Our customers, small makers of battery packs, straighten and trim the nickel tabs of pouch cells by hand, and the results vary.
Please design a hand-loaded, four-head machine that flattens and cuts these tabs.

1. Volume: 20 a year. We are a special-machine builder, with no moulds or press dies; two fitters assemble each machine with hand tools.
2. Work: pouch cells 62 x 90 x 8 mm, 100 g each, up to four in the machine. Each has two nickel tabs, 5 x 0.1 mm at 14 mm pitch, on one short edge.
3. Result: every tab pressed flat with 40 N, then cut 22 mm from the cell body, within 0.5 mm.
4. Rate: two finished cells a cycle, with at most 5 s of machine time.
5. The cells are charged. Nothing may connect their two tabs, or a tab to the machine's metalwork, and the pouch must not be crushed.
6. Supplies: 230 V single phase, up to 96 W; compressed air at 0.5 MPa.
7. Operators sit on a stool. Leave knee room at least 550 mm high and 200 mm deep. The front edge must bear a person leaning with 200 N.
8. Hands must be kept from the tools by distances to ISO 13855. Motion stops when power fails, and an emergency stop needs a deliberate reset.
9. Space: at most 750 mm wide, 1000 mm deep and 1400 mm high with everything shut. Mass at most 140 kg. One person must be able to roll it and then stand it level.
10. Customers change worn blades themselves, without shims or measuring a gap.
11. Offcuts are caught, emptied without tools, and kept away from mains wiring.

## Design

**Forces at a 0.1 mm tab**

1. *Cutting sets the blade angle.* Taking nickel at 350 MPa in shear, a square blade needs 350 x 5 x 0.1 = 175 N a tab, or 350 N a cell. Raked 5 degrees, it needs 350 x 0.1² / (2 tan 5°) = 20 N. Two blades take 40 N; I allow 25 N for stripper, guiding horns, seals and guide, so 65 N in all.

2. *One cylinder size serves all heads.* Flattening needs 2 x 40 = 80 N at the pads, before friction and stripper. A 16 mm bore gives 201 mm² x 0.5 MPa = 100 N. That is 1.5 times the cutting need. A regulator sets the flattening force. Electric axes would add drives and programming for strokes that only have two ends.

**Two jobs, four heads**

3. *The left two heads flatten and the right two cut.* The operator moves flattened cells to the right-hand nests while loading fresh ones. Doing both jobs in one stroke would need 80 + 65 = 145 N. A 20 mm bore gives 157 N, only 8% spare, and its pressure could not be lowered for flattening alone. The price is that each cell is handled twice.

4. *A shuttle brings the cells out.* With fixed nests, hands would work in the 23 mm between raised blades and cells. A 145 mm stroke brings the cells at least 12 mm clear in front of the heads. Two 15 mm ball rails carry the aluminium base on four carriages. With four heads at 100 N acting 48 mm ahead of the front carriages, and the hold-down between the pairs, the front carriages take (400 x 116 + 100 x 56.5) / 68 / 2 = 383 N each on average. Carriages of this size are rated in kilonewtons. A damper ends each stroke.

5. *The hold-down also locks the shuttle.* Its two 7.9 mm pins enter 8 mm bushes, so the shuttle can shift 0.05 mm either way. The pins' collars land on the bushes, so the foam's squeeze, 1.2 of 4 mm, loads the pouches rather than the full cylinder.

**A 0.01 mm gap that nobody sets**

6. *The blades find their own clearance.* The gap should be about a tenth of the tab, 0.01 mm, yet the shuttle may stand 0.05 mm off. Fixed blades would collide or tear. Each upper blade therefore rocks on a pip. A 45 N spring, 19.5 mm below the pip, presses it rearward with 45 x 19.5 / 59 = 15 N at the edge. Two horns meet the lower blade first, on lands that stand 0.01 mm proud of its edge. A new blade needs no shim.

7. *Cell and lower blade share the shuttle.* Shuttle position therefore does not affect the cut length. The nest's shoulders put the cell 22 mm from the edge, with 0.3 mm of play.

8. *Pads float.* Each flattening pad sits on a polyurethane washer, so both tabs are pressed alike. The depth screw stands 1 mm below contact and does not take the force.

**Charged cells among steel tools**

9. *Each tab has its own tools.* Neighbouring anvils, pads and blades stand 4 mm apart, on laminate or acetal. Nests and their plate are insulating too. Solid steel dies would be simpler but would short every cell.

**Keeping the tools square**

10. *A bridge carries the heads.* Its 15 x 133 mm plate has grooves for four 12 mm rails. All cylinders together push up 500 N: 500 x 542 / 4 / (15 x 133² / 6) = 1.5 MPa. Dowels place it on the 16 mm table.

**Hands, knees and the depth of the frame**

11. *Two-hand control is the safeguard.* For a 60 ms stop, ISO 13855 asks 1600 x 0.06 + 250 = 346 mm. The 700 mm frame and the console put the buttons about 440 mm from the blades. Closed-centre valves stop the cylinders. Speed controllers sit on the valves' ports, so the hoses stay charged and a head does not run on into an empty one. A light curtain backs this up.

12. *The frame is bolted 40 mm profile.* A welded frame would need a fixture and machining after welding. The front panel steps back under the console for knees. Levelling casters roll the machine and then lift it onto feet.

13. *Mains sits behind a partition.* The electrical plate's wings reach to within about 4 mm of the rear posts, so the side doors leave no way in but the cable gap along its top. Offcuts fall through the table and a chute into a bin behind the right door.

**Making**

- Frame: 6063 profile, sawn, drilled and tapped.
- Covers, doors and console: 1.52 mm DC01, laser-cut and bent; hood and ledge are welded, then powder-coated. Bends replace separate stiffeners.
- Bridge, carriers, base and brackets: 6061, milled, mostly from two sides.
- Pads, anvils and blades: O1 tool steel, milled, hardened and ground.
- Insulators and nests: milled laminate and acetal; no moulds.
- Scrap way: stainless sheet.
- Bought: cylinders, guides, dampers, valves, safety relays, controller, screen, curtain, casters, hinges and catches.

**Hoses and cables**

- Two 4 mm hoses from each cylinder run behind the bridge and down the left mast to the manifold; the supply is 8 mm.
- Switch leads end in a junction box on the table. The screen's cable uses the right mast.
- Door earth straps have slack loops for the swing.

**Assembly and service**

1. Slide in the slot nuts, close the frame, fit bottom plate and casters.
2. Fit the wired electrical plate, then the knee panel.
3. Fit the table with chute, bin cradle and cell sensors.
4. Build up shuttle, dampers and cylinder.
5. Build the bridge on the bench and lower it onto its dowels; set the rear damper so that the lock pins enter freely.
6. Fit hood, doors, console and rear panels.
7. For service, nests lift off for access to the dies, and upper blades come off from the front with two screws each.

**Check against the brief**

1. Volume and tooling: met; no moulds or press dies. Hand tools suffice once clinch nuts, studs, lock pins and bushes are pressed in, which must be done beforehand.
2. Cells: met; four nests, 0.4 kg.
3. Flattening: 80 of 100 N, to be tested. Seals and guide take 10 N, which leaves 10 N for the stripper's spring: set it lower, or fit a 20 mm bore. The pads cover only 9 of the tab's 22 mm; the buyer must say whether that is enough. Cut length: met, 22.0 to 22.3 mm before machining tolerances, if nest and lower blade are pushed against the insulator's shoulder while screwed down. The instructions must say so, as the holes' play could add 0.45 mm and miss the 22.5 limit. The strippers' front soles overlap the anvils by only 0.7 mm, so the rear soles do most of the clamping.
4. Rate: two cells a cycle. Motion takes 2 x (145/200 + 20/80 + 40/150) + 40/250 = 2.6 s, as the cutting heads go down after the flattening heads; valve delays and dwell are to be tested.
5. Charged cells: met by insulated tools 4 mm apart. The soles span both tabs, so their EPDM must be a non-conductive grade. The foam's grade, and so its force on a pouch, is still to be set. At the flattening heads a raw tab longer than about 27 mm passes within about 0.5 mm of the steel tip of a stripper's post, which can touch the machine's metal. A rubber sole, 7 mm square and glued over that tip, parts the two.
6. Supplies: met; the 24 V devices add up to about 51 W on a 96 W supply.
7. Knee room: met, 624 above the floor and about 340 deep at the knees, and 203 deep at the feet, where the front rail and bottom plate stand up to 142 high. A console 90 mm shorter would do for the knees but leave the feet only about 113. The longer one costs the operator as much in reach: the middle of a cell lies up to 420 mm from the front edge, to be tried on the stool. Leaning: tipping moment 200 x 0.24 = 48 Nm, against about 338 Nm from the weight; met for tipping, console stiffness at this reach to be tested.
8. Safety distance: enough at all heads if they stop in 60 ms, which is to be tested. The flattening heads' sprung feet reach 14 mm further forward than the blades, and with a console 90 mm shorter they would miss the distance by about 10 mm. This one puts them about 425 mm from the buttons, where 346 is enough; they may take up to (425 - 250) / 1600 = 0.109 s to stop. The shuttle comes closer and stops more slowly, but leaves 144 mm open in front of it, where ISO 13854 asks 120 for an arm. The upper doors open about 125 mm from the nearest head, which must then stop within 125 / 1600 = 0.078 s, to be tested. The hold-down and the shuttle lie only about 77 and 66 mm from these doors, where even a 60 ms stop needs 1600 x 0.06 = 96 mm, so the doors still need locks that hold until motion has ended. The curtain has gaps above and below its beams, so it cannot be the main safeguard. Manual reset: met by the circuit. Stop on power loss: to be tested; once the air is dumped the cylinders' lines bleed, and only friction keeps the raised heads from sinking. The hold-down's 1.8 kg pull with 18 N, too much to leave to friction, so two balance springs behind the bridge lift it, with 14 N when it is raised and 22 N when it is down. That leaves friction at most 4 N. The heads, 0.3 kg each, pull with 3 N against the 10 N that I allow for seals and guide; one that sinks in the test needs a spring too.
9. Size: met, 674 x 982 x 1260 mm of 750 x 1000 x 1400. Mass: planned at 112 kg; the pieces may add up to about 127 kg of 140, to be weighed. Rolling and levelling by one person: to be tested. The lower side doors need about 620 mm beside the machine to open.
10. Blade change: met; no shims or gap setting.
11. Offcuts: met for pieces up to about 29 mm long, the reach of the table's openings in front of the cut; the bin slides out by hand. The partition is open for 32 mm under the table, for cables; the chute ends 12 mm below that gap.

design.py (build123d, millimetres) builds the pieces and their assembly, and ends with product, the parts list, where each made piece names the folder of its shop programs. Part 1 of 4:

FILE: design.py
"""Four-head machine that flattens and trims the nickel tabs of pouch cells."""

import math
from functools import cache

from build123d import *


UP, DOWN, RIGHT, LEFT, BACK, FRONT = (0, 0, 1), (0, 0, -1), (1, 0, 0), (-1, 0, 0), (0, 1, 0), (0, -1, 0)
SIDES = (-1, 1)

# Metric fasteners: pitch, clearance hole, counterbore and its depth, and the heads of ISO 4762, ISO 7380 and ISO 10642
PITCH = {3: 0.5, 4: 0.7, 5: 0.8, 6: 1, 8: 1.25}
CLEAR = {3: 3.4, 4: 4.5, 5: 5.5, 6: 6.6, 8: 9}
SINK = {3: 6.5, 4: 7.5, 5: 9.5, 6: 11, 8: 14.5}
SUNK = {m: m + 0.5 for m in SINK}
CAP_HEAD = {3: (5.5, 2.5), 4: (7, 3), 5: (8.5, 4), 6: (10, 5), 8: (13, 6)}
BUTTON_HEAD = {3: (5.7, 1.65, 2), 4: (7.6, 2.2, 2.5), 5: (9.5, 2.75, 3), 6: (10.5, 3.3, 4), 8: (14, 4.4, 5)}
CONE_HEAD = 2.24
CLINCH_HOLE = {3: 4.2, 4: 5.4, 5: 6.4}
CLINCH_NUT = {3: (6.3, 1.5), 4: (7.9, 2), 5: (8.7, 2)}

# Sheet: 16 and 14 gauge steel, 18 gauge stainless
SHEET, THICK_SHEET = 1.52, 1.9
THIN_SHEET, BEND_R = 1.21, 1.5
BEND = SHEET + BEND_R

# Frame of 40 x 40 profile with 8 mm slots
WIDTH, PROFILE = 650, 40
FRAME_LO, FRAME_HI = 102, 770
DEPTH = 700  # it keeps start buttons and curtain at their safety distances from the tools
SLOT_W, SLOT_LIP, SLOT_CAVITY = 8.2, 4.3, 20
SLOT_DEPTH, CORE_D, KEY_HOLE = 12.3, 6.8, 7
POST_THREAD, RAIL_THREAD = 15, 18
POST_X, POST_Y = (WIDTH - PROFILE) / 2, (DEPTH - PROFILE) / 2
INNER_X, INNER_Y = WIDTH / 2 - PROFILE, DEPTH / 2 - PROFILE
LOW_RAIL_Z, CROSS_RAIL_Z, SIDE_RAIL_Z = FRAME_LO + PROFILE / 2, 724, FRAME_HI - PROFILE / 2
KNEE_RAIL_Y = -197
POSTS = [(sx * POST_X, sy * POST_Y) for sx in SIDES for sy in SIDES]
RAIL_BOLTS = [(sx * POST_X, sy * 110) for sx in SIDES for sy in SIDES]
BOTTOM_T, PLATE_R = 9.53, 5
TABLE_T = 16
TABLE = FRAME_HI + TABLE_T

# Levelling casters, size 60: plate 73 square, four M6 on 58
CASTER_PLATE, CASTER_HOLES = 73, 58
CASTER_PLATE_T, CASTER_H = 5, FRAME_LO - BOTTOM_T
CASTER_X, CASTER_Y = (WIDTH - CASTER_PLATE) / 2, (DEPTH - CASTER_PLATE) / 2
WHEEL_D, WHEEL_W, WHEEL_X = 50, 24, 47
WHEEL_Z, FOOT_D = 35, 66
CASTER_BOLTS = [(sx * CASTER_X + a * CASTER_HOLES / 2, sy * CASTER_Y + b * CASTER_HOLES / 2) for sx in SIDES for sy in SIDES for a in SIDES for b in SIDES]

# Knee panel on six brackets
KNEE_TOP, KNEE_SHELF, KNEE_LO = 703, 624, 143
KNEE_W, KNEE_OUTER_R, KNEE_INNER_R = 566, 16, 9
KNEE_WIDE = 616  # behind the posts
BRACKET_W, BRACKET_SET, BRACKET_HOLES = 20, 13, (11, 25)
BRACKET_SEATS = [
    *[((x, KNEE_RAIL_Y, FRAME_LO + PROFILE), UP) for x in (-242.5, 0, 242.5)],
    ((0, -POST_Y, CROSS_RAIL_Z - PROFILE / 2), DOWN),
    *[((s * INNER_X, -POST_Y, 670), (-s, 0, 0)) for s in SIDES],
]
KNEE_SCREWS = [Vector(seat) + Vector(out) * h + Vector(0, -BRACKET_SET - SHEET, 0) for seat, out in BRACKET_SEATS for h in BRACKET_HOLES]

# Button console, measured from the table's top front edge
LEDGE_TOP, APRON_TOP, APRON_LO, APRON_SCREW_Z, BUTTON_Z = (z - TABLE for z in (800, 770, 705, 750, 774))
APRON_SCREWS, BUTTON_X = [140 * k for k in range(-2, 3)], 200
BUTTON_HOLE, LEDGE_LEAN = 22.3, 38
LEDGE_BROW, LEDGE_SHELF, LEDGE_FRONT = -125, -27, -202  # so far out that the feet have 200 under it
RESET_AT = (70, -175, LEDGE_SHELF)  # on the shelf behind the apron
LEDGE_SCREW_Y, LEDGE_SCREWS = 9, (-240, -80, 80, 240)
END_TAB, END_SCREW_Z = (30, 28), 721 - TABLE
LEDGE_TOE = LEDGE_BROW - (LEDGE_TOP - LEDGE_SHELF) * math.tan(math.radians(LEDGE_LEAN))
BUTTON_Y = LEDGE_BROW - (LEDGE_TOP - BUTTON_Z) * math.tan(math.radians(LEDGE_LEAN))
BUTTON_WAY = Vector(0, -math.cos(math.radians(LEDGE_LEAN)), math.sin(math.radians(LEDGE_LEAN)))
CONTACT_DEPTH = 34

# Hood, measured from the middle of the table; its panels meet at their inside edges and are welded outside
HOOD_TOP, FASCIA_LO = 1260 - TABLE, 1100 - TABLE
HOOD_CHAMFER, CHEEK_LIP = 20, 7
HOOD_X, HOOD_Y, HOOD_Z = WIDTH / 2 - SHEET, DEPTH / 2 - SHEET, HOOD_TOP - SHEET
HOOD_C = HOOD_CHAMFER - SHEET * (2 - math.sqrt(2))
HOOD_SCREW_X, HOOD_SCREWS, HOOD_FLANGE = 313, (-220, 0, 220), DEPTH - 60
SCREEN_Z, SCREEN_BEZEL, SCREEN_WINDOW = 1170 - TABLE, (127, 108), (85, 66)
SCREEN_BODY, SCREEN_DEPTH = (116, 97), 34
SCREEN_CLAMPS = [(s * 52, k * 30) for s in SIDES for k in SIDES]
MAST_X, MAST_W = 245, 19
MAST_Y, MAST_D, MAST_HOLES = 165, 50, [(13, -12), (13, 12)]
CURTAIN_X, CURTAIN_LO = 303, 845
CURTAIN_H, CURTAIN_W = 160, 30
CURTAIN_Y, CURTAIN_STUD_Z, CURTAIN_STUD_Y = -310, 20, 8

# Side doors
LOWER_HINGES, UPPER_HINGES, LOWER_HANDLE_Z = (197, 690), (880, 1140), 444
HANDLE_L, HANDLE_OUT = 110, 12
HINGE_L, HINGE_T = 50, 4
KNUCKLE_D, HINGE_OUT = 11, 6.5
HINGE_REACH, HINGE_HOLES = 21, (-15, 15)
DOOR_GAP, DOOR_SWING = 2, 180
LOWER_DOOR_W, LOWER_DOOR_H, LOWER_DOOR_D = 2 * (INNER_Y - DOOR_GAP), FRAME_HI - FRAME_LO - 2 * (PROFILE + DOOR_GAP), 14
UPPER_DOOR_W, UPPER_DOOR_H, UPPER_DOOR_Y = 546, 368, 10
LOWER_DOOR_Z, UPPER_DOOR_Z = (FRAME_LO + FRAME_HI) / 2, sum(UPPER_HINGES) / 2
LOWER_HINGE_Y, UPPER_HINGE_Y = (LOWER_DOOR_W + DOOR_GAP) / 2, UPPER_DOOR_Y + (UPPER_DOOR_W + DOOR_GAP) / 2
HANDLE_IN, HANDLE_SCREWS, HANDLE_CUP = 55, (-48, 48), (32, 80)
LOWER_CATCHES, UPPER_CATCH_Z = (161, 709), 932
UPPER_CATCH_Y, UPPER_CATCH_HOLES = -279, (-6, 6)
DOOR_STUD = (250, 0)  # earth stud

# Bridge
BRIDGE_LO, BRIDGE_HI, BRIDGE_W = 877, 1010, 542
UPRIGHT_T, STRIP_T, FOOT_TOP = 12, 12, 812
FOOT_W, FOOT_X, FOOT_GROOVE = 26, 281, 2
BRIDGE_Y, BRIDGE_T, UPRIGHT_D = -30, 15, 80
FOOT_L, STRIP_Y = 150, (-35, 25)
BRIDGE_MID, UPRIGHT_X = BRIDGE_Y + BRIDGE_T / 2, (BRIDGE_W + UPRIGHT_T) / 2
UPRIGHT_LO, STRIP_TOP = FOOT_TOP - FOOT_GROOVE, BRIDGE_HI + STRIP_T
BRIDGE_PINS, BRIDGE_PIN_D = (934, 974), 8
BRIDGE_PIN_OUT, NUT_POCKET = 3, (38, 7)
FOOT_SINK, DOWEL_D, DOWEL_IN = 12, 6, 10
DOWEL_L, DOWEL_FIT, GROOVE_PLAY = 18, 0.02, 0.06
DOWEL_SEAT, DOWEL_SLOT = 9, (10, DOWEL_D + 0.04)
BRIDGE_BOLTS, UPRIGHT_BOLTS, FOOT_BOLTS = (895, 995), (-25, 25), (-52, 52)
FOOT_DOWEL, STRIP_SCREWS = 66, (-240, -120, 0, 120, 240)
REGULATOR_X, REGULATOR_W, REGULATOR_H = -202, 24, 19
REGULATOR_Y, REGULATOR_HOLES = 12, (-8, 8)

# Heads: the left two flatten, the right two cut. A head is measured from its rod's axis, level with the carriage's middle
HEAD_X, HEAD_Z = (-174, -73, 49, 171), 905
HEAD_LIFT, HEAD_STROKE = (1.5, 5, 5, 5), 40
HEAD_CYLINDER_STROKE = 50  # the depth screw ends the stroke, not the piston
LIFT = HEAD_LIFT[1]
# Miniature ball guides MGN12H and MGN15C: rail width, height and hole pitch; carriage width, length and height; its holes across and along
GUIDE = {12: (12, 8, 25, 27, 45.4, 13, 20, 20), 15: (15, 10, 40, 32, 42, 16, 25, 20)}
CARRIAGE_THREAD, CARRIER_SINK = {12: 3.5, 15: 4}, 3
HEAD_RAIL_L, HEAD_RAIL_Z = 112, 933
RAIL_GROOVE, RAIL_SINK = 1, 4.5
HEAD_RAIL_HOLES = [GUIDE[12][2] * k for k in range(-2, 3)]
CARRIER_W, CARRIER_T, CARRIER_TOP = 40, 10, 20
FLAT_CARRIER_LO, CUT_CARRIER_LO = -44, -41
CARRIAGE_HOLES = [(a * GUIDE[12][6] / 2, b * GUIDE[12][7] / 2) for a in SIDES for b in SIDES]
ROD_Y = RAIL_GROOVE - GUIDE[12][5] - CARRIER_T / 2
HEAD_Y = BRIDGE_Y + ROD_Y
YOKE_T, YOKE_Y = 10, (-10, 15)
YOKE_SCREWS, YOKE_LIP = (-15, 15), 5
COUPLING_D, COUPLING_L, COUPLING_NECK = 11, 12, 6
COUPLING_HEAD, COUPLING_FLATS, COUPLING_FLATS_L = 10, 9, 7
COUPLING_PLAY, COUPLING_THREAD, ROD_IN = 0.2, 8, 6.5
STOP_T, STOP_Y, STOP_SCREWS = 9, (-11, BRIDGE_T), (-10, 10)
STOP_AT, STOP_SCREW_L, DEPTH_SETTING = (16.5, -6), 60, 2

# Round cylinders of bore 16, with the threads of ISO 6432: nose M16 x 1.5, rod M6, ports M5
BORE, BARREL_D, COVER_W = 16, 18, 19
COVER_L, PISTON_L, PISTON_Z = 13, 10, 20
BODY_L, NOSE_D, NOSE_NUT_T = 56, 16, 6
CLIP_Z, SWITCH_Z = PISTON_Z + PISTON_L / 2 + HEAD_CYLINDER_STROKE - HEAD_STROKE / 2, HEAD_STROKE / 2  # a switch at each end of the magnet's way
ROD_OUT = STRIP_TOP - (HEAD_Z - LIFT + CARRIER_TOP + YOKE_T + COUPLING_L - ROD_IN) - HEAD_STROKE
FITTING_L, SWITCH_OUT = 16, 18

# Tools. Tabs are 5 x 0.1 nickel at 14 pitch
TAB_Z, TAB_T = 826, 0.1
TAB_W, TAB_X = 5, 7
CROSS_W, FLAT_CROSS_X, CUT_CROSS_X = 46, -3, -6
STRIPPER_T, STRIPPER_LEAD, SPRING_D = 6, 1.5, 6.5
SOLE = (2 * TAB_X + TAB_W, 3, 0.5)
TIP_SOLE = 7  # square, over the tip of a flattening head's post
PAD_X, PAD_W, PAD_LO = 6.5, 9, TAB_Z + TAB_T + LIFT - HEAD_Z
FLAT_CROSS_TOP, FLAT_HOLDER_LO = -15, -39
PAD_TOP, PAD_Y, PAD_PLAY = -33, -11, 0.1
PAD_POST_L, CUSHION, CUSHION_SQUEEZE = 5, (8, 4.2, 2), 0.2
PRESS_RESERVE = 1  # the pads land on the tabs this far before the depth screw
FLAT_CROSS_D, FLAT_SHOULDER = 25, 1
FLAT_POST, FLAT_POST_L = (-11, -23), 45
FLAT_BACK_SCREWS, FLAT_HOLDER_SCREWS = (-10, 10), [(-21, -23.5), (15, -23.5)]
FLAT_STRIPPER_Z, PAD_WINDOW = PAD_LO - STRIPPER_LEAD + SOLE[2], (2 * PAD_X + PAD_W + 4, PAD_W + 0.6)
FLAT_SOLES = [PAD_Y + s * (PAD_WINDOW[1] + SOLE[1]) / 2 for s in (1, -1)]
FLAT_SPLIT = FLAT_STRIPPER_Z + STRIPPER_T + FLAT_POST_L
FLAT_BACK_Y, FLAT_BACK_Z = FLAT_SHOULDER - CARRIER_T / 2, (FLAT_SPLIT + FLAT_CROSS_TOP) / 2
# Each blade rocks on a pip under its top end. A spring presses it rearward with 45 N, 15 N at the edge, and two horns ride on the
# lower blade ahead of the edge: the pair finds its own clearance and alignment wherever the shuttle stands, from 0.7 short to 0.45 beyond
BLADE_X, BLADE_W, BLADE_TOP = 7, 10, -16.5
BLADE_SCREWS, CUT_HOLDER_LO, CUT_POSTS = (-36, -22.5), -61, (-20, 0)
BLADE_T, BLADE_RAKE, BLADE_WEDGE = 6, 5, 60
EDGE_W, HORN_L = 7, 7.5
HORN_RAMP, HORN_LEAD = 3.5, 20  # length and angle of the lead-in
BLADE_OVER, BLADE_GAP, BLADE_PLAY = 1.5, 0.01, 0.2
SEAT_T, SEAT_FLOOR, SEAT_TOP = 4.8, 2.6, -13.5
SEAT_PIP, SHOULDER_PLAY = (1.6, 2.5, 0.2), 0.05
BLADE_POSTS, SLEEVE_D, SLEEVE_FLANGE = (20, 10), 5.5, (8, 1)
CUT_POST_L, CUT_HOLDER_SCREWS = 20, (-12.5, 12.5)
BLADE_LO = TAB_Z - BLADE_OVER + LIFT - HEAD_Z
CUT_LINE = -CARRIER_T / 2 - SEAT_FLOOR - SEAT_PIP[2]
SLEEVE_Y = CUT_LINE - BLADE_T - SLEEVE_FLANGE[1]
SHEAR_SPRING_L, RETAINER_PLAY = (SLEEVE_Y + CARRIER_T / 2 + length for length in BLADE_POSTS)
CUT_STRIPPER_Z, CUT_SOLES = BLADE_LO - STRIPPER_LEAD + SOLE[2], (CUT_LINE + 1 + SOLE[1] / 2, 0)
CUT_SPLIT = CUT_STRIPPER_Z + STRIPPER_T + CUT_POST_L
FLAT_SPRING_L = FLAT_HOLDER_LO - FLAT_STRIPPER_Z - STRIPPER_T
CUT_SPRING_L = CUT_HOLDER_LO - CUT_STRIPPER_Z - STRIPPER_T
FLAT_TRAVEL, CUT_TRAVEL = STRIPPER_LEAD + DEPTH_SETTING, STRIPPER_LEAD + BLADE_OVER + DEPTH_SETTING
POST_D, POST_HEAD, POST_HEAD_D, POST_TIP = 4, 3, 7, 6

# Shuttle; its depths are measured from the bridge's front face
BASE_W, BASE_LO, BASE_T = 518, 802, 12
BASE_EAR, NEST_PLATE_W, NEST_RISE_W = 225, 495, 438
NEST_EAR_T, NEST_TOP = 7, 830
BASE_TOP = BASE_LO + BASE_T
NEST_W, NEST_LO, NEST_X = 76, 817, [x - 3.5 for x in HEAD_X]
DIE_L, DIE_BACK, DIE_RISE = 14, 4, 2  # a die stands this far before and above the base
DIE_REACH, DIE_H = DIE_L + DIE_BACK, TAB_Z - BASE_TOP - DIE_RISE
DIE_SINK, DIE_SHOULDER, INSULATOR_W = 9, 7, 10
TONGUE_L, TONGUE_T, TONGUE_SCREWS = 22, 6, (6, 16)
DIE_X = (PAD_X, PAD_X, BLADE_X, BLADE_X)
FLAT_FRONT, CUT_FRONT = ROD_Y + PAD_Y - PAD_W / 2 - 1 + DIE_REACH, ROD_Y + CUT_LINE + DIE_REACH
FRONTS = (FLAT_FRONT, FLAT_FRONT, CUT_FRONT, CUT_FRONT)
BASE_STEP_X, BASE_EAR_Y = -12, 8
BASE_BACK, SHUTTLE_STROKE = 112, 145
NEST_L, NEST_SCREWS, NEST_SINK = 111, (36, 80), 6.5
NEST_EYE, EYE_D = 70, 8.5
CELL, CELL_SET, CELL_PLAY = (62, 90, 8), 4, (0.5, 0.3)
POCKET_X, POCKET_R, TAB_GATE = HEAD_X[0] - NEST_X[0], 1.7, 26
LEAD_IN, LEAD_ANGLE = 3, 30  # height and angle of the chamfer that takes a cell into its pocket
CELL_STOP, CELL_STOP_SCREWS = (40, 16, 4), (-12, 12)
CELL_STOP_Y = CELL_SET + CELL[1] + CELL_PLAY[1] + CELL_STOP[1] / 2
WAY_X, WAY_Y = 115, -18
WAY_L, WAY_CARRIAGES = 280, (20, 88)
WAY_DATUMS, DATUM_OUT = (-100, 100), 2.5  # two pins beside the right rail, low enough for its carriages
WAY_HOLES = [GUIDE[15][2] * k for k in range(-3, 4)]
BASE_SCREWS = [(s * WAY_X + a * GUIDE[15][6] / 2, y + b * GUIDE[15][7] / 2) for s in SIDES for y in WAY_CARRIAGES for a in SIDES for b in SIDES]
STRIKER_X, STRIKER_Y = -45, 100
STRIKER, STRIKER_SCREWS = (24, 16, 13), (-7, 7)
DAMPER_BLOCK, DAMPER_SCREWS, DAMPER_OUT = (40, 16, 14), (-13, 13), 20
SPANNER_POCKET = (36, 12, 8)  # in the table, under each lock nut
DAMPER_TIPS = [(STRIKER_Y + STRIKER[1] / 2, 1), (STRIKER_Y - STRIKER[1] / 2 - SHUTTLE_STROKE, -1)]
PUSH_Z, PUSH_OUT, PUSH_NOSE = BASE_LO + BASE_T / 2, 38, 18
PUSH_BRACKET, PUSH_SCREWS = (52, 12, 36), (-19, 19)
PUSH_STROKE = 150  # the dampers end the stroke, not the piston
PUSH_RESERVE = (PUSH_STROKE - SHUTTLE_STROKE) / 2
PUSH_Y = BASE_BACK + YOKE_T + COUPLING_L - ROD_IN + PUSH_OUT + PUSH_RESERVE

# Hold-down
BAR_W, BAR_LO, BAR_STRIP_W = 496, 841, 434
BAR_STRIP_LO, BAR_RECESSES, BAR_RECESS_Z = 836, ((-236, -176), (213, 227)), (852, 860)
LOCK_X, LOCK_COLLAR = 231, (19, 8)
BUSH_FLANGE, BUSH_BODY = (26, 3), 20
BAR_T, BAR_SINK, HOLD_STROKE = 30, 18, 20
FOAM, FOAM_SEAT = (66, 14, 4), 0.8  # a cell squeezes it by 30 %
LOCK_D, LOCK_L, LOCK_SPIGOT = 8, 11, 14
SPIGOT_D, BUSH_LO = 14, 804
PRESS_FIT, LOCK_PLAY = 0.04, 0.1

# Guided cylinder MGPM16-25, between the middle nests
GUIDED, GUIDED_STROKE, GUIDED_PISTON = (64, 33, 58), 25, 17
GUIDED_X, GUIDED_Z = sum(NEST_X[1:3]) / 2, 910
GUIDED_PLATE, GUIDED_RODS, GUIDED_PORTS = (62, 25, 8), 23, (11, 50)
GUIDED_HOLES = [(s * 12, z) for s in SIDES for z in (5, 29)]
GUIDED_SWITCHES = [GUIDED_PISTON + PISTON_L / 2 + k for k in (0, HOLD_STROKE)]
BAR_SCREWS, BAR_Y = [(a * 27, b * 8) for a in SIDES for b in SIDES], BRIDGE_T + GUIDED[1] / 2
# Two springs balance the hold-down's 18 N, with 14 N raised and 22 N lowered. Each stands on a bracket behind the bridge and lifts the head of a post in the bar
BALANCE_X, BALANCE_Y, BALANCE_Z = [GUIDED_X + s * 46 for s in SIDES], BRIDGE_T + BRACKET_SET, 899
BALANCE_SPRING_L = BRIDGE_LO + FLAT_POST_L - BALANCE_Z - THICK_SHEET

# Scrap way under the cutting heads
SCRAP_X, SCRAP_Y, SCRAP_HOLE = sum(HEAD_X[2:]) / 2, BRIDGE_Y - 37, (32, 34)
CHUTE, CHUTE_SCREWS, CHUTE_SCREW_Y = (164, 42, 44), (-50, 50), 33
CRADLE, CRADLE_SCREWS = (215, 124, 108), (-85, 85)
CRADLE_SCREW_Y, BIN = 73, (200, 116, 58)

# Electrical plate and what it carries
PANEL_W, PANEL_Z, STANDOFF_L = 562, (103, 738), 100
PANEL_Y = INNER_Y - STANDOFF_L
WING_L, STRAP_Y, STRAP_Z = STANDOFF_L - 1, INNER_Y - 25, 556
STRAP_LOOP_X, STRAP_LOOP_Y = 303, 205
STANDOFFS = [(s * 250, z) for s in SIDES for z in (LOW_RAIL_Z, CROSS_RAIL_Z)]
DIN_Z, DUCT_Z, DIN_L = (590, 390), (690, 490, 290), 480
DIN_SCREWS, DUCT_W = (-228, 228), 40
DUCT_PITCH, MODULE_H = 20, 90
PLC_X, SAFETY_X, TWO_HAND_X, GUARD_X = -130, 0, 50, 73
TERMINAL_X, SUPPLY_X = 150, 140
BREAKER_X, EARTH_X = 40, -40
AIR_Z, AIR_OUT, AIR_EAR = 410, 32, 40
FILTER_X, DUMP_X, AIR_SCREWS = 160, 40, (-12, 12)
FILTER_Z, FILTER_PORTS = CROSS_RAIL_Z - AIR_EAR, (-32, 55)
PORT_D, PORT_PITCH, PORT_L = 13.16, 1.337, 9  # G1/4
MANIFOLD_X, MANIFOLD_Z = -150, 530
MANIFOLD_SCREWS, VALVE_PITCH = (-68, 68), 16
CONTROLLER_L, NEEDLE_Z = 30, (11, 21)
PANEL_STUD, HOSE_X, MAINS_X = (-110, 230), 250, -130
ISOLATOR_X, INLET_Z, INLET_SCREWS = -240, 670, (-20, 20)
KEY_NOTCH, INLET_BODY = (3.2, 24.1), (27, 19.5, 24)
SUPPLY_PLATE_Z, SUPPLY_SCREWS, REAR_Z = (638, FRAME_HI), (655, 730), (FRAME_LO, 637)
REAR_SCREWS, REAR_STUD = (130, 370, 610), (-250, 260)
TERMINAL_H, ISOLATOR_DEPTH = 60, 50
GROMMET_HOLE, SUPPLY_STUD = 14, (-50, INLET_Z)
TOOTHED_T, LUG_T = 0.5, 0.8
LUG_L, LUG_D = 14, 4.5
JUNCTION_X, JUNCTION_Y = -263, 255
JUNCTION, JUNCTION_SCREWS = (30, 92, 71), (-52, 52)
CABLE_HOLE_X, CABLE_HOLE_Y = 262, -250
CABLE_HOLE_D, TRIM_T = 25, 1.5
TABLE_EARTH, FRAME_EARTH = (200, 265), (-150, 265)
HOOD_STUD, KNEE_STUD, LEDGE_STUD = (180, 940), (-150, -275), (-110, -169)  # earth studs


# Features

def about(middle, width):
    return middle - width / 2, middle + width / 2


def block(x, y, z, mode=Mode.ADD):
    """A box between the limits x, y and z; a single number is a width about the middle."""
    spans = [sorted(v) if isinstance(v, tuple) else (-v / 2, v / 2) for v in (x, y, z)]
    with Locations(tuple(lo for lo, _ in spans)):
        Box(*(hi - lo for lo, hi in spans), align=Align.MIN, mode=mode)


def boss(spots, way, d, length, mode=Mode.ADD):
    with Locations(*(Plane(spot, z_dir=way) for spot in spots)):
        Cylinder(d / 2, length, align=(Align.CENTER, Align.CENTER, Align.MIN), mode=mode)


def drill(spots, way, d, depth):
    boss(spots, way, d, depth, Mode.SUBTRACT)


def tap(spots, way, m, depth):
    """A blind thread, with the tap drill three pitches deeper."""
    drill(spots, way, m, depth)
    drill(spots, way, round(m - PITCH[m], 1), depth + 3 * PITCH[m])


def counterbore(spots, way, m, depth, sunk=None):
    drill(spots, way, CLEAR[m], depth)
    drill(spots, way, SINK[m], sunk or SUNK[m])


def countersink(spots, way, m, depth):
    drill(spots, way, CLEAR[m], depth)
    with Locations(*(Plane(spot, z_dir=way) for spot in spots)):
        Cone(CONE_HEAD * m / 2, m / 2, (CONE_HEAD - 1) * m / 2, align=(Align.CENTER, Align.CENTER, Align.MIN), mode=Mode.SUBTRACT)


def slab(plane, spots, size, r, height, mode=Mode.ADD):
    """Rectangles with round corners, raised from a plane or sunk into it."""
    with BuildSketch(plane) as outline:
        with Locations(*spots):
            RectangleRounded(*size, r)
    extrude(outline.sketch, height, dir=plane.z_dir, mode=mode)


def hexagon(z, flats, height, mode=Mode.ADD):
    with BuildSketch(Plane.XY.offset(z)) as outline:
        RegularPolygon(flats / 2, 6, major_radius=False)
    extrude(outline.sketch, height, mode=mode)


def turned(*corners):
    """A round body about Z, from the (radius, z) corners of its half section."""
    with BuildSketch(Plane.XZ) as section:
        Polygon(*corners, align=None)
    revolve(section.sketch, Axis.Z)


def prism(plane, corners, height, mode=Mode.ADD):
    """A raised outline; a third number at a corner rounds it."""
    with BuildSketch(plane) as outline:
        Polygon(*(c[:2] for c in corners), align=None)
        for u, v, r in (c for c in corners if len(c) == 3):
            fillet(outline.vertices().sort_by_distance((u, v, 0))[0], r)
    extrude(outline.sketch, height, dir=plane.z_dir, mode=mode)


def bent(plane, corners, length, t=SHEET, radii=None):
    """Sheet that lies to the left of a line of corners, with a bend of the given inside radius at each."""
    line = [Vector(*c) for c in corners]
    lefts = [Vector(a.Y - b.Y, b.X - a.X).normalized() for a, b in zip(line, line[1:])]
    near, far = [corners[0]], [tuple(line[0] + lefts[0] * t)[:2]]
    for corner, before, after, r in zip(line[1:], lefts, lefts[1:], radii or [BEND_R] * len(line)):
        outside = before.cross(after).Z > 0
        across = corner + (before + after) * (t / (1 + before.dot(after)))
        near.append((corner.X, corner.Y, r + t * outside))
        far.append((across.X, across.Y, r + t * (not outside)))
    prism(plane, [*near, corners[-1], tuple(line[-1] + lefts[-1] * t)[:2], *far[::-1]], length)


def tray(w, h, depth, t=SHEET):
    """A sheet on z = 0 with four edges folded up."""
    for plane, span, other in ((Plane.XZ, w, h), (Plane.YZ, h, w)):
        flat = other - 2 * (t + BEND_R)
        bent(plane.offset(-flat / 2), [(-span / 2, depth), (-span / 2, 0), (span / 2, 0), (span / 2, depth)], flat, t)


def slotted_profile(length):
    face, lip = PROFILE / 2, PROFILE / 2 - SLOT_LIP
    floor = face - SLOT_DEPTH
    half = [(SLOT_W / 2 + 1, face), (SLOT_W / 2, face - 1), (SLOT_W / 2, lip), (SLOT_CAVITY / 2, lip), (SLOT_CAVITY / 2, SLOT_CAVITY / 2 + 2), (floor - 2, floor)]
    with BuildSketch() as section:
        RectangleRounded(PROFILE, PROFILE, 1.5)
        Circle(CORE_D / 2, mode=Mode.SUBTRACT)
        with PolarLocations(0, 4):
            Polygon(*[(-u, v) for u, v in half], *half[::-1], align=None, mode=Mode.SUBTRACT)
        with GridLocations(30, 30, 2, 2):
            Rectangle(5.6, 5.6, mode=Mode.SUBTRACT)
    extrude(section.sketch, length)


# Frame and cabinet

def make_post():
    length = FRAME_HI - FRAME_LO
    with BuildPart() as post:
        slotted_profile(length)
        drill([(0, 0, 0)], UP, 8, POST_THREAD)
        drill([(0, 0, length)], DOWN, 8, POST_THREAD)
        # Key holes of the blind joints
        drill([(-PROFILE / 2, 0, z - FRAME_LO) for z in (LOW_RAIL_Z, CROSS_RAIL_Z)], RIGHT, KEY_HOLE, PROFILE)
        drill([(0, -PROFILE / 2, SIDE_RAIL_Z - FRAME_LO)], BACK, KEY_HOLE, PROFILE)
    return post.part


def make_cross_rail():
    with BuildPart() as rail:
        slotted_profile(2 * INNER_X)
        drill([(0, 0, 0)], UP, 8, RAIL_THREAD)
        drill([(0, 0, 2 * INNER_X)], DOWN, 8, RAIL_THREAD)
    return rail.part


def make_side_rail():
    with BuildPart() as rail:
        slotted_profile(2 * INNER_Y)
        drill([(0, 0, 0)], UP, 8, RAIL_THREAD)
        drill([(0, 0, 2 * INNER_Y)], DOWN, 8, RAIL_THREAD)
        drill([(-PROFILE / 2, 0, KNEE_RAIL_Y + INNER_Y)], RIGHT, KEY_HOLE, PROFILE)
    return rail.part


def make_bottom_plate():
    with BuildPart() as plate:
        with BuildSketch():
            RectangleRounded(WIDTH, DEPTH, PLATE_R)
        extrude(amount=BOTTOM_T)
        countersink(POSTS, UP, 8, BOTTOM_T)
        countersink(RAIL_BOLTS, UP, 6, BOTTOM_T)
        drill(CASTER_BOLTS, UP, 6, BOTTOM_T)
        drill([FRAME_EARTH], UP, 4, BOTTOM_T)  # earth screw
    return plate.part


# The table's other holes
WAY_SCREWS = [(s * WAY_X, BRIDGE_Y + WAY_Y + y) for s in SIDES for y in WAY_HOLES]
MAST_SCREWS = [(s * (MAST_X + x), MAST_Y + y) for s in SIDES for x, y in MAST_HOLES]
CHUTE_FIXINGS = [(SCRAP_X + x, SCRAP_Y + s * CHUTE_SCREW_Y) for s in SIDES for x in CHUTE_SCREWS]
CRADLE_FIXINGS = [(SCRAP_X + x, SCRAP_Y + s * CRADLE_SCREW_Y) for s in SIDES for x in CRADLE_SCREWS]
HOOD_FIXINGS = [(s * HOOD_SCREW_X, y) for s in SIDES for y in HOOD_SCREWS]
TABLE_BOLTS = [(s * FOOT_X, BRIDGE_MID + y) for s in SIDES for y in FOOT_BOLTS]
TABLE_DOWELS = [(s * FOOT_X, BRIDGE_MID - FOOT_DOWEL) for s in SIDES]
TABLE_DATUMS = [(WAY_X - (GUIDE[15][0] + DOWEL_D) / 2, BRIDGE_Y + WAY_Y + y) for y in WAY_DATUMS]
TABLE_EYES = [(x, BRIDGE_Y + y + NEST_EYE) for x, y in zip(NEST_X, FRONTS)]


def make_table():
    with BuildPart() as table:
        with BuildSketch():
            RectangleRounded(WIDTH, DEPTH, PLATE_R)
            with Locations(*[(x, SCRAP_Y) for x in HEAD_X[2:]]):
                RectangleRounded(*SCRAP_HOLE, 7, mode=Mode.SUBTRACT)
            with Locations(*[(s * (MAST_X - 13), MAST_Y) for s in SIDES]):
                RectangleRounded(22, MAST_D - 4, 7, mode=Mode.SUBTRACT)
            with Locations(*[(s * CABLE_HOLE_X, CABLE_HOLE_Y) for s in SIDES], (JUNCTION_X, JUNCTION_Y - 20)):
                Circle(CABLE_HOLE_D / 2, mode=Mode.SUBTRACT)
        extrude(amount=-TABLE_T)
        pockets = [(STRIKER_X, BRIDGE_Y + y + s * (DAMPER_OUT + (DAMPER_BLOCK[1] + SPANNER_POCKET[1]) / 2 - 1)) for y, s in DAMPER_TIPS]
        slab(Plane.XY, pockets, SPANNER_POCKET[:2], 5, -SPANNER_POCKET[2], Mode.SUBTRACT)
        counterbore(POSTS, DOWN, 8, TABLE_T)
        counterbore(RAIL_BOLTS, DOWN, 6, TABLE_T)
        tap(WAY_SCREWS, DOWN, 3, 8)
        tap(MAST_SCREWS + [(x, LEDGE_SCREW_Y - DEPTH / 2) for x in LEDGE_SCREWS] + [(JUNCTION_X, JUNCTION_Y + y) for y in JUNCTION_SCREWS], DOWN, 4, 9.5)
        tap([(STRIKER_X + x, BRIDGE_Y + y + s * DAMPER_OUT) for y, s in DAMPER_TIPS for x in DAMPER_SCREWS], DOWN, 4, 9.5)
        tap([(x, y, -TABLE_T) for x, y in (*CHUTE_FIXINGS, *CRADLE_FIXINGS, TABLE_EARTH)], UP, 4, 9.5)
        tap(HOOD_FIXINGS + [(x, BRIDGE_Y + PUSH_Y - PUSH_BRACKET[1] / 2) for x in PUSH_SCREWS], DOWN, 5, 10.5)
        drill(TABLE_BOLTS, DOWN, 6, TABLE_T)
        drill(TABLE_DOWELS + TABLE_DATUMS, DOWN, DOWEL_D - DOWEL_FIT, TABLE_T)  # ISO 2338 m6, pressed
        drill(TABLE_EYES, DOWN, 8, TABLE_T)  # M8 x 1
    return table.part


def make_knee_panel():
    front, back = -POST_Y - BRACKET_SET - SHEET, KNEE_RAIL_Y - BRACKET_SET - SHEET
    top, low = KNEE_TOP - KNEE_SHELF, KNEE_LO - KNEE_SHELF
    with BuildPart() as panel:
        bent(Plane.YZ.offset(-KNEE_WIDE / 2), [(front, top), (front, 0), (back, 0), (back, low)], KNEE_WIDE, radii=(KNEE_OUTER_R - SHEET, KNEE_INNER_R))
        for s in SIDES:
            block((s * KNEE_W / 2, s * KNEE_WIDE), (front - 1, 2 - INNER_Y), (-1, top + 1), Mode.SUBTRACT)
        drill([spot - Vector(0, 0, KNEE_SHELF) for spot in KNEE_SCREWS], BACK, CLEAR[4], SHEET)
        drill([KNEE_STUD], UP, 4, SHEET)
    return panel.part


def make_panel_bracket():
    with BuildPart() as bracket:
        bent(Plane.YZ.offset(-BRACKET_W / 2), [(-BRACKET_SET, BRACKET_HOLES[1] + 8), (-BRACKET_SET, 0), (10, 0)], BRACKET_W, THICK_SHEET, radii=(THICK_SHEET,))
        drill([(0, 0, 0)], UP, CLEAR[5], THICK_SHEET)
        drill([(0, -BRACKET_SET, z) for z in BRACKET_HOLES], BACK, CLINCH_HOLE[4], THICK_SHEET)
    return bracket.part


def make_rear_panel():
    lo, hi = REAR_Z
    with BuildPart() as panel:
        with BuildSketch():
            RectangleRounded(WIDTH, hi - lo, 2, align=(Align.CENTER, Align.MIN))
            with Locations(*[(s * POST_X, z - lo) for s in SIDES for z in REAR_SCREWS]):
                Circle(CLEAR[5] / 2, mode=Mode.SUBTRACT)
            with Locations((REAR_STUD[0], REAR_STUD[1] - lo)):
                Circle(2, mode=Mode.SUBTRACT)
            with Locations((0, 80), (0, hi - lo - 120)):
                with GridLocations(16, 1, 15, 1):
                    SlotOverall(60, 4, rotation=90, mode=Mode.SUBTRACT)
        extrude(amount=SHEET)
    return panel.part


def make_supply_plate():
    lo, hi = SUPPLY_PLATE_Z
    with BuildPart() as plate:
        with BuildSketch():
            RectangleRounded(WIDTH, hi - lo, 2, align=(Align.CENTER, Align.MIN))
            with Locations(*[(s * POST_X, z - lo) for s in SIDES for z in SUPPLY_SCREWS]):
                Circle(CLEAR[5] / 2, mode=Mode.SUBTRACT)
            with Locations((MAINS_X, INLET_Z - lo)):  # IEC 60320 C14 inlet
                RectangleRounded(27.5, 20, 2, mode=Mode.SUBTRACT)
                with Locations(*[(x, 0) for x in INLET_SCREWS]):
                    Circle(CLINCH_HOLE[3] / 2, mode=Mode.SUBTRACT)
            with Locations((SUPPLY_STUD[0], SUPPLY_STUD[1] - lo)):
                Circle(2, mode=Mode.SUBTRACT)
            with Locations((ISOLATOR_X, INLET_Z - lo)):
                Circle(BUTTON_HOLE / 2, mode=Mode.SUBTRACT)
                Rectangle(KEY_NOTCH[0], KEY_NOTCH[1] - BUTTON_HOLE / 2, align=(Align.CENTER, Align.MIN), mode=Mode.SUBTRACT)  # IEC 60947-5-1, against turning
            with Locations(*[(FILTER_X + x, CROSS_RAIL_Z - lo) for x in AIR_SCREWS]):
                Circle(CLEAR[4] / 2, mode=Mode.SUBTRACT)
            with Locations((HOSE_X, FILTER_Z - lo)):
                Circle(GROMMET_HOLE / 2, mode=Mode.SUBTRACT)
        extrude(amount=SHEET)
    return plate.part


def door(w, h, depth, hinges, handle):
    """A tray with its hinge edge toward +x."""
    tray(w, h, depth)
    drill([((w + DOOR_GAP) / 2 - HINGE_REACH, y + k, 0) for y in hinges for k in HINGE_HOLES], UP, CLINCH_HOLE[5], SHEET)
    drill([(HANDLE_IN - w / 2, handle + y, 0) for y in HANDLE_SCREWS], UP, CLEAR[4], SHEET)
    slab(Plane.XY, [(HANDLE_IN - w / 2, handle)], [v + 1 for v in HANDLE_CUP], 4, SHEET, Mode.SUBTRACT)
    drill([DOOR_STUD], UP, 4, SHEET)


def make_left_door():
    with BuildPart() as leaf:
        door(LOWER_DOOR_W, LOWER_DOOR_H, LOWER_DOOR_D, [z - LOWER_DOOR_Z for z in LOWER_HINGES], LOWER_HANDLE_Z - LOWER_DOOR_Z)
    return leaf.part


def make_right_door():
    return mirror(make_left_door(), Plane.XZ)


def make_upper_door():
    with BuildPart() as leaf:
        door(UPPER_DOOR_W, UPPER_DOOR_H, CHEEK_LIP, [z - UPPER_DOOR_Z for z in UPPER_HINGES], 0)
    return leaf.part


def make_ledge():
    with BuildPart() as ledge:
        section = [(18, SHEET), (-3, SHEET), (-3, LEDGE_TOP), (LEDGE_BROW, LEDGE_TOP), (LEDGE_TOE, LEDGE_SHELF), (LEDGE_FRONT, LEDGE_SHELF), (LEDGE_FRONT, APRON_SCREW_Z - 10)]
        bent(Plane.YZ.offset(-HOOD_X), section, 2 * HOOD_X)
        drill([(x, LEDGE_SCREW_Y, 0) for x in LEDGE_SCREWS], UP, CLEAR[4], SHEET)
        drill([(x, LEDGE_FRONT, APRON_SCREW_Z) for x in APRON_SCREWS], BACK, CLINCH_HOLE[5], SHEET)
        drill([(*LEDGE_STUD, LEDGE_SHELF)], DOWN, 4, SHEET)
        drill([(x, BUTTON_Y, BUTTON_Z) for x in (-BUTTON_X, 0, BUTTON_X)], -BUTTON_WAY, BUTTON_HOLE, SHEET)  # IEC 60947-5-1, 22 mm
        drill([RESET_AT], DOWN, BUTTON_HOLE, SHEET)
    return ledge.part


def make_left_ledge_end():
    """Its tab is screwed to the front post, and takes the weight of whoever leans on the ledge."""
    floor, (reach, high) = APRON_LO + SHEET + 0.2, END_TAB
    relief = [(-BEND - 2, floor), (-BEND - 2, floor + high + 2), (-0.5, floor + high + 2)]
    with BuildPart() as end:
        prism(Plane.XY, [*relief, (-0.5, LEDGE_TOP), (LEDGE_BROW, LEDGE_TOP, BEND), (LEDGE_TOE, LEDGE_SHELF, BEND_R), (LEDGE_FRONT, LEDGE_SHELF, BEND), (LEDGE_FRONT, floor, BEND)], SHEET)
        bent(Plane.XZ.offset(-floor - high), [(-10, 0), (0, 0), (0, reach)], high)
        drill([(0, END_SCREW_Z, PROFILE / 2)], LEFT, CLEAR[6], SHEET)  # wide, for the weld's tolerance
    return end.part


def make_right_ledge_end():
    return mirror(make_left_ledge_end(), Plane.XY)


def make_apron():
    face = LEDGE_FRONT - SHEET
    with BuildPart() as apron:
        bent(Plane.YZ.offset(-WIDTH / 2), [(face + 9, APRON_TOP), (face, APRON_TOP), (face, APRON_LO), (-0.5, APRON_LO)], WIDTH)
        drill([(x, face, APRON_SCREW_Z) for x in APRON_SCREWS], BACK, CLEAR[5], SHEET)
    return apron.part


# Hood

CURTAIN_STUDS = [(CURTAIN_Y + s * CURTAIN_STUD_Y, z) for z in (CURTAIN_LO - CURTAIN_STUD_Z, CURTAIN_LO + CURTAIN_H + CURTAIN_STUD_Z) for s in SIDES]
CHEEK_STUD = (UPPER_HINGE_Y + HINGE_REACH, UPPER_DOOR_Z)  # earth stud


def make_right_cheek():
    corner, top, lip = HOOD_Y - HOOD_C, HOOD_Z - HOOD_C, HOOD_CHAMFER + SHEET - DEPTH / 2
    with BuildPart() as cheek:
        bent(Plane.XY.offset(BEND), [(-HOOD_C, HOOD_Y), (0, corner), (0, lip + 4)], top - BEND)
        bent(Plane.XY.offset(FASCIA_LO), [(0, 0), (0, -corner), (-HOOD_C, -HOOD_Y)], top - FASCIA_LO)
        bent(Plane.XY.offset(BEND), [(0, 0), (0, lip), (SHEET - CHEEK_LIP, lip)], FASCIA_LO - 2 - BEND)
        bent(Plane.XZ.offset(-HOOD_FLANGE / 2), [(0, 20), (0, SHEET), (-20, SHEET)], HOOD_FLANGE)
        slab(Plane.YZ, [(UPPER_DOOR_Y, UPPER_DOOR_Z - TABLE)], (UPPER_DOOR_W + 2 * DOOR_GAP, UPPER_DOOR_H + 2 * DOOR_GAP), 3, SHEET, Mode.SUBTRACT)
        drill([(HOOD_SCREW_X - HOOD_X, y, 0) for y in HOOD_SCREWS], UP, CLEAR[5], SHEET)
        drill([(0, UPPER_HINGE_Y + HINGE_REACH, z + k - TABLE) for z in UPPER_HINGES for k in HINGE_HOLES], RIGHT, CLINCH_HOLE[5], SHEET)
        drill([(0, y, z - TABLE) for y, z in (*CURTAIN_STUDS, CHEEK_STUD)], RIGHT, 4, SHEET)
        drill([(0, UPPER_CATCH_Y + y, UPPER_CATCH_Z - TABLE) for y in UPPER_CATCH_HOLES], RIGHT, CLEAR[4], SHEET)
    return cheek.part


def make_left_cheek():
    return mirror(make_right_cheek(), Plane.YZ)


def make_hood_back():
    with BuildPart() as back:
        with BuildSketch():
            Rectangle(2 * (HOOD_X - HOOD_C), HOOD_Z - HOOD_C, align=(Align.CENTER, Align.MIN))
            with Locations((HOOD_STUD[0], HOOD_STUD[1] - TABLE)):  # earth stud
                Circle(2, mode=Mode.SUBTRACT)
        extrude(amount=SHEET)
    return back.part


def make_fascia():
    half = HOOD_X - HOOD_C
    with BuildPart() as fascia:
        bent(Plane.YZ.offset(-half), [(-SHEET, HOOD_Z - HOOD_C - FASCIA_LO), (-SHEET, 0), (16, 0)], 2 * half)
        slab(Plane.XZ, [(0, SCREEN_Z - FASCIA_LO)], [v + 1 for v in SCREEN_BODY], 1, SHEET, Mode.SUBTRACT)
    return fascia.part


def make_roof():
    run_out = BEND_R * math.tan(math.radians(22.5))
    with BuildPart() as roof:
        for plane, span, other in ((Plane.XZ, HOOD_X, HOOD_Y), (Plane.YZ, HOOD_Y, HOOD_X)):
            flat = other - HOOD_C - run_out
            bent(plane.offset(-flat), [(-span, -HOOD_C), (HOOD_C - span, 0), (span - HOOD_C, 0), (span, -HOOD_C)], 2 * flat)
            for skirt in ([(-span, -HOOD_C), (HOOD_C - span - 2, -2)], [(span - HOOD_C + 2, -2), (span, -HOOD_C)]):  # each meets the corner facets
                bent(plane.offset(HOOD_C - other), skirt, 2 * (other - HOOD_C))
    return roof.part


def make_hood_corner():
    with BuildPart() as facet:
        with BuildSketch():
            RegularPolygon(HOOD_C * math.sqrt(2 / 3), 3)
        extrude(amount=SHEET)
    return facet.part


def make_mast():
    """A channel that props the roof and carries hoses or cables up from the table."""
    half, start = MAST_D / 2, 12
    with BuildPart() as mast:
        bent(Plane.XY.offset(start), [(-MAST_W, -half), (0, -half), (0, half), (-MAST_W, half)], HOOD_Z - 2 * start)
        bent(Plane.XZ.offset(BEND - half), [(21, HOOD_Z), (-SHEET, HOOD_Z), (-SHEET, 0), (21, 0)], MAST_D - 2 * BEND)
        drill(MAST_HOLES, UP, CLEAR[4], SHEET)
    return mast.part


def make_curtain_bracket():
    wall = HOOD_X - CURTAIN_X
    with BuildPart() as bracket:
        bent(Plane.XZ.offset(-CURTAIN_W / 2), [(-CURTAIN_W / 2, 0), (wall, 0), (wall, CURTAIN_STUD_Z + 9)], CURTAIN_W, THICK_SHEET, radii=(THICK_SHEET,))
        drill([(0, 0, 0)], UP, 12.4, THICK_SHEET)
        drill([(wall, s * CURTAIN_STUD_Y, CURTAIN_STUD_Z) for s in SIDES], LEFT, CLEAR[4], THICK_SHEET)
    return bracket.part


# Scrap way and electrical plate

def make_chute_half():
    w, d, h = CHUTE
    bend = THIN_SHEET + BEND_R
    with BuildPart() as chute:
        bent(Plane.XY.offset(-h), [(w / 2, 0.2), (w / 2, d / 2), (-w / 2, d / 2), (-w / 2, 0.2)], h - 10, THIN_SHEET)
        bent(Plane.YZ.offset(bend - w / 2), [(CHUTE_SCREW_Y + 7, 0), (d / 2 - THIN_SHEET, 0), (d / 2 - THIN_SHEET, -h)], w - 2 * bend, THIN_SHEET)
        drill([(x, CHUTE_SCREW_Y, 0) for x in CHUTE_SCREWS], DOWN, CLEAR[4], THIN_SHEET)
    return chute.part


def make_cradle():
    w, d, h = CRADLE
    rim, wall, floor = CRADLE_SCREW_Y + 7, d / 2 - THIN_SHEET, THIN_SHEET - h
    with BuildPart() as cradle:
        bent(Plane.YZ.offset(-w / 2), [(rim, 0), (wall, 0), (wall, floor), (-wall, floor), (-wall, 0), (-rim, 0)], w, THIN_SHEET)
        bent(Plane.XZ.offset(-20), [(0, floor), (-w / 2 - BEND_R, floor), (-w / 2 - BEND_R, floor + 12)], 40, THIN_SHEET)  # stop for the bin
        drill([(x, s * CRADLE_SCREW_Y, 0) for s in SIDES for x in CRADLE_SCREWS], DOWN, CLEAR[4], THIN_SHEET)
    return cradle.part


def make_bin():
    w, d, h = BIN
    bend = THIN_SHEET + BEND_R
    with BuildPart() as scrap_bin:
        tray(w, d, h, THIN_SHEET)
        for s in SIDES:  # the long walls close the corners
            block(w - 2 * THIN_SHEET - 0.6, (s * d / 2, s * (d / 2 - THIN_SHEET)), (bend + 2, h))
        slab(Plane.YZ.offset(w / 2), [(0, h - 18)], (60, 16), 7.9, -THIN_SHEET, Mode.SUBTRACT)  # finger hole
    return scrap_bin.part


RAIL_FIXINGS = [(x, z) for z in (*DIN_Z, *DUCT_Z) for x in DIN_SCREWS]
AIR_FIXINGS = [(DUMP_X + k, AIR_Z + AIR_EAR) for k in AIR_SCREWS]
MANIFOLD_FIXINGS = [(MANIFOLD_X + x, MANIFOLD_Z) for x in MANIFOLD_SCREWS]


def make_electrical_plate():
    """Its wings reach back to the rear posts, and shut the mains bay off from the side doors and the scrap bin."""
    (lo, hi), half = PANEL_Z, PANEL_W / 2
    with BuildPart() as plate:
        bent(Plane.XZ.offset(lo - hi), [(half, -WING_L), (half, THICK_SHEET), (-half, THICK_SHEET), (-half, -WING_L)], hi - lo, THICK_SHEET, radii=(THICK_SHEET,) * 2)
        for d, spots in ((CLEAR[6], STANDOFFS), (CLINCH_HOLE[4], RAIL_FIXINGS + AIR_FIXINGS + MANIFOLD_FIXINGS), (4, [PANEL_STUD]), (GROMMET_HOLE, [(HOSE_X, FILTER_Z)])):
            drill([(x, z - lo, 0) for x, z in spots], UP, d, THICK_SHEET)
        drill([(-half, STRAP_Z - lo, PANEL_Y - STRAP_Y)], RIGHT, GROMMET_HOLE, PANEL_W)  # for the doors' earth straps
    return plate.part

# Bridge

def make_bridge_foot():
    """One foot stands with its round hole on a dowel of the table, the other with its slot; the left one is turned round."""
    height, seat = FOOT_TOP - TABLE, UPRIGHT_X - FOOT_X
    with BuildPart() as foot:
        with BuildSketch():
            RectangleRounded(FOOT_W, FOOT_L, 3)
        extrude(amount=height)
        block(about(seat, UPRIGHT_T + GROOVE_PLAY), FOOT_L, (height - FOOT_GROOVE, height), Mode.SUBTRACT)
        counterbore([(0, y, height) for y in FOOT_BOLTS], DOWN, 6, height, FOOT_SINK)
        counterbore([(seat, y, 0) for y in UPRIGHT_BOLTS], UP, 6, height, FOOT_SINK)
        drill([(0, FOOT_DOWEL, 0)], UP, DOWEL_D + DOWEL_FIT, height)
        drill([(seat, 0, 0)], UP, DOWEL_D - DOWEL_FIT, height)  # its dowel places the upright along the groove
        with BuildSketch():
            with Locations((0, -FOOT_DOWEL)):
                SlotOverall(*DOWEL_SLOT)
        extrude(amount=DOWEL_SEAT, mode=Mode.SUBTRACT)
    return foot.part


def make_upright():
    with BuildPart() as upright:
        with BuildSketch(Plane.YZ):
            Rectangle(UPRIGHT_D, BRIDGE_HI - UPRIGHT_LO, align=(Align.CENTER, Align.MIN))
        extrude(amount=UPRIGHT_T)
        counterbore([(UPRIGHT_T, 0, z - UPRIGHT_LO) for z in BRIDGE_BOLTS], LEFT, 6, UPRIGHT_T)
        # Datum pins for the bridge's face; the holes are paired so that one upright serves both sides
        drill([(0, s * (BRIDGE_T + BRIDGE_PIN_D) / 2, z - UPRIGHT_LO) for s in SIDES for z in BRIDGE_PINS], RIGHT, BRIDGE_PIN_D - DOWEL_FIT, UPRIGHT_T)
        tap([(UPRIGHT_T / 2, y, 0) for y in UPRIGHT_BOLTS], UP, 6, 15)
        drill([(UPRIGHT_T / 2, 0, 0)], UP, DOWEL_D + DOWEL_FIT, DOWEL_IN)
        with Locations((UPRIGHT_T / 2, 0, DOWEL_IN)):  # the drill's point
            Cone(DOWEL_D / 2 - 0.1, 0, 0.3 * (DOWEL_D - 0.2), align=(Align.CENTER, Align.CENTER, Align.MIN), mode=Mode.SUBTRACT)
    return upright.part


def make_bridge_plate():
    """Four grooves in its face locate the heads' rails."""
    height = BRIDGE_HI - BRIDGE_LO
    with BuildPart() as bridge:
        with BuildSketch():
            Rectangle(BRIDGE_W, BRIDGE_T, align=(Align.CENTER, Align.MIN))
            with Locations(*[(x, 0) for x in HEAD_X]):
                Rectangle(GUIDE[12][0] + GROOVE_PLAY, 2 * RAIL_GROOVE, mode=Mode.SUBTRACT)
        extrude(amount=height)
        tap([(x, RAIL_GROOVE, HEAD_RAIL_Z + z - BRIDGE_LO) for x in HEAD_X for z in HEAD_RAIL_HOLES], BACK, 3, 8)
        tap([(GUIDED_X + x, BRIDGE_T, GUIDED_Z + z - BRIDGE_LO) for x, z in GUIDED_HOLES], FRONT, 4, 8.5)
        tap([(x, BRIDGE_T, BALANCE_Z + z - BRIDGE_LO) for x in BALANCE_X for z in BRACKET_HOLES], FRONT, 5, 8)
        tap([(x, BRIDGE_T / 2, height) for x in STRIP_SCREWS], DOWN, 5, 11)
        tap([(x + k, BRIDGE_T / 2, 0) for x in HEAD_X for k in STOP_SCREWS], UP, 4, 10.5)
        for s in SIDES:
            tap([(s * BRIDGE_W / 2, BRIDGE_T / 2, z - BRIDGE_LO) for z in BRIDGE_BOLTS], (-s, 0, 0), 6, 16.5)
    return bridge.part


def make_top_strip():
    with BuildPart() as strip:
        block(BRIDGE_W + 2 * UPRIGHT_T, STRIP_Y, (0, STRIP_T))
        slab(Plane.XY, [(x, STRIP_Y[0]) for x in HEAD_X], (NUT_POCKET[0], -2 * STRIP_Y[0] - 2), 7, NUT_POCKET[1], Mode.SUBTRACT)
        drill([(x, ROD_Y, 0) for x in HEAD_X], UP, NOSE_D + 0.5, STRIP_T)
        counterbore([(x, BRIDGE_T / 2, STRIP_T) for x in STRIP_SCREWS], DOWN, 5, STRIP_T)
        drill([(REGULATOR_X + x, REGULATOR_Y, 0) for x in REGULATOR_HOLES], UP, 3, STRIP_T)
    return strip.part


def make_stop_block():  # its screw sets a blade's lowest place, and backs up the pads
    with BuildPart() as stop:
        block(CARRIER_W, STOP_Y, (-STOP_T, 0))
        block(CARRIER_W, (STOP_Y[0], RAIL_GROOVE), (-DEPTH_SETTING, 0), Mode.SUBTRACT)  # lets the carriage follow a reground tool
        drill([(x, BRIDGE_T / 2, 0) for x in STOP_SCREWS], DOWN, CLEAR[4], STOP_T)
        drill([STOP_AT], DOWN, 4, STOP_T)
    return stop.part


# Heads

def carrier(low):
    block(CARRIER_W, CARRIER_T, (low, CARRIER_TOP))
    counterbore([(x, -CARRIER_T / 2, z) for x, z in CARRIAGE_HOLES], BACK, 3, CARRIER_T, CARRIER_SINK)
    tap([(x, 0, CARRIER_TOP) for x in YOKE_SCREWS], DOWN, 4, 8)


def make_flattening_carrier():
    """The block bears under its shoulder, square to the carriage."""
    with BuildPart() as plate:
        carrier(FLAT_CARRIER_LO)
        block(CARRIER_W, (-CARRIER_T / 2, FLAT_BACK_Y), (FLAT_CARRIER_LO, FLAT_CROSS_TOP), Mode.SUBTRACT)
        counterbore([(x, CARRIER_T / 2, FLAT_BACK_Z) for x in FLAT_BACK_SCREWS], FRONT, 4, CARRIER_T)
    return plate.part


def make_cutting_carrier():
    with BuildPart() as plate:
        carrier(CUT_CARRIER_LO)
        drill([(s * BLADE_X, -CARRIER_T / 2, z) for s in SIDES for z in BLADE_SCREWS], BACK, 3, CARRIER_T)
        tap([(x, 0, CUT_CARRIER_LO) for x in CUT_HOLDER_SCREWS], UP, 3, 9.5)
    return plate.part


def make_yoke():
    """Its T-slot, open to the front, lets the coupling float."""
    front, back = YOKE_Y
    with BuildPart() as yoke:
        block(CARRIER_W, YOKE_Y, (0, YOKE_T))
        slab(Plane.XY, [(0, back)], (GUIDE[12][0] + 3, 12.6), 2.5, YOKE_T, Mode.SUBTRACT)  # passes the rail
        slab(Plane.XY, [(0, back)], (GUIDE[12][3] + 1.5, 2 * back - CARRIER_T + 1.5), 2.5, 3.5, Mode.SUBTRACT)  # clears the carriage's wiper
        for width, height in ((COUPLING_NECK + 0.6, YOKE_T), (COUPLING_HEAD + 1, YOKE_T - YOKE_LIP)):
            with BuildSketch():
                SlotCenterPoint((0, front), (0, 0), width)
            extrude(amount=height, mode=Mode.SUBTRACT)
        counterbore([(x, 0, YOKE_T) for x in YOKE_SCREWS], DOWN, 4, YOKE_T)
    return yoke.part


def make_coupling():
    """It screws on a piston rod; its head hangs in the yoke and pushes straight on the carrier."""
    r, neck, head, top = COUPLING_D / 2, COUPLING_NECK / 2, YOKE_T - YOKE_LIP - COUPLING_PLAY, YOKE_T + COUPLING_L
    with BuildPart() as coupling:
        turned((0, 0), (COUPLING_HEAD / 2, 0), (COUPLING_HEAD / 2, head), (neck, head), (neck, YOKE_T + COUPLING_PLAY), (r, YOKE_T + COUPLING_PLAY), (r, top - 0.5), (r - 0.5, top), (0, top))
        tap([(0, 0, top)], DOWN, 6, COUPLING_THREAD)
        for s in SIDES:
            block((s * COUPLING_FLATS / 2, s * COUPLING_D), COUPLING_D, (top - COUPLING_FLATS_L, top), Mode.SUBTRACT)
    return coupling.part


FLAT_CROSS = (about(FLAT_CROSS_X, CROSS_W), (FLAT_BACK_Y - FLAT_CROSS_D, FLAT_BACK_Y))
CUT_CROSS = (about(CUT_CROSS_X, CROSS_W), CARRIER_T)


def make_flattening_block():
    height = FLAT_CROSS_TOP - FLAT_SPLIT
    with BuildPart() as cross:
        block(*FLAT_CROSS, (0, height))
        tap([(x, FLAT_BACK_Y, height / 2) for x in FLAT_BACK_SCREWS], FRONT, 4, 9)
        drill(FLAT_HOLDER_SCREWS, UP, 4, height)
        drill([FLAT_POST], UP, SINK[4], POST_HEAD + FLAT_TRAVEL)
    return cross.part


def make_pad_holder():
    """It insulates the two pads from each other and guides the stripper's post. Each pad floats in a pocket on a cushion, so that both tabs are pressed alike."""
    low, side, pads = FLAT_HOLDER_LO - FLAT_SPLIT, PAD_W + PAD_PLAY, [(s * PAD_X, PAD_Y) for s in SIDES]
    with BuildPart() as holder:
        block(*FLAT_CROSS, (low, 0))
        with BuildSketch(Plane.XY.offset(low)):
            with Locations(*pads):
                Rectangle(side, side)
                with GridLocations(side - 2.3, side - 2.3, 2, 2):
                    Circle(1.7)  # clears the pad's corners
        extrude(amount=PAD_TOP + CUSHION[2] - CUSHION_SQUEEZE - FLAT_HOLDER_LO, mode=Mode.SUBTRACT)
        counterbore(pads, DOWN, 4, -low, FLAT_SPLIT - PAD_TOP - PAD_POST_L)
        counterbore([(x, y, low) for x, y in FLAT_HOLDER_SCREWS], UP, 4, -low)
        drill([FLAT_POST], DOWN, POST_D, -low)
    return holder.part
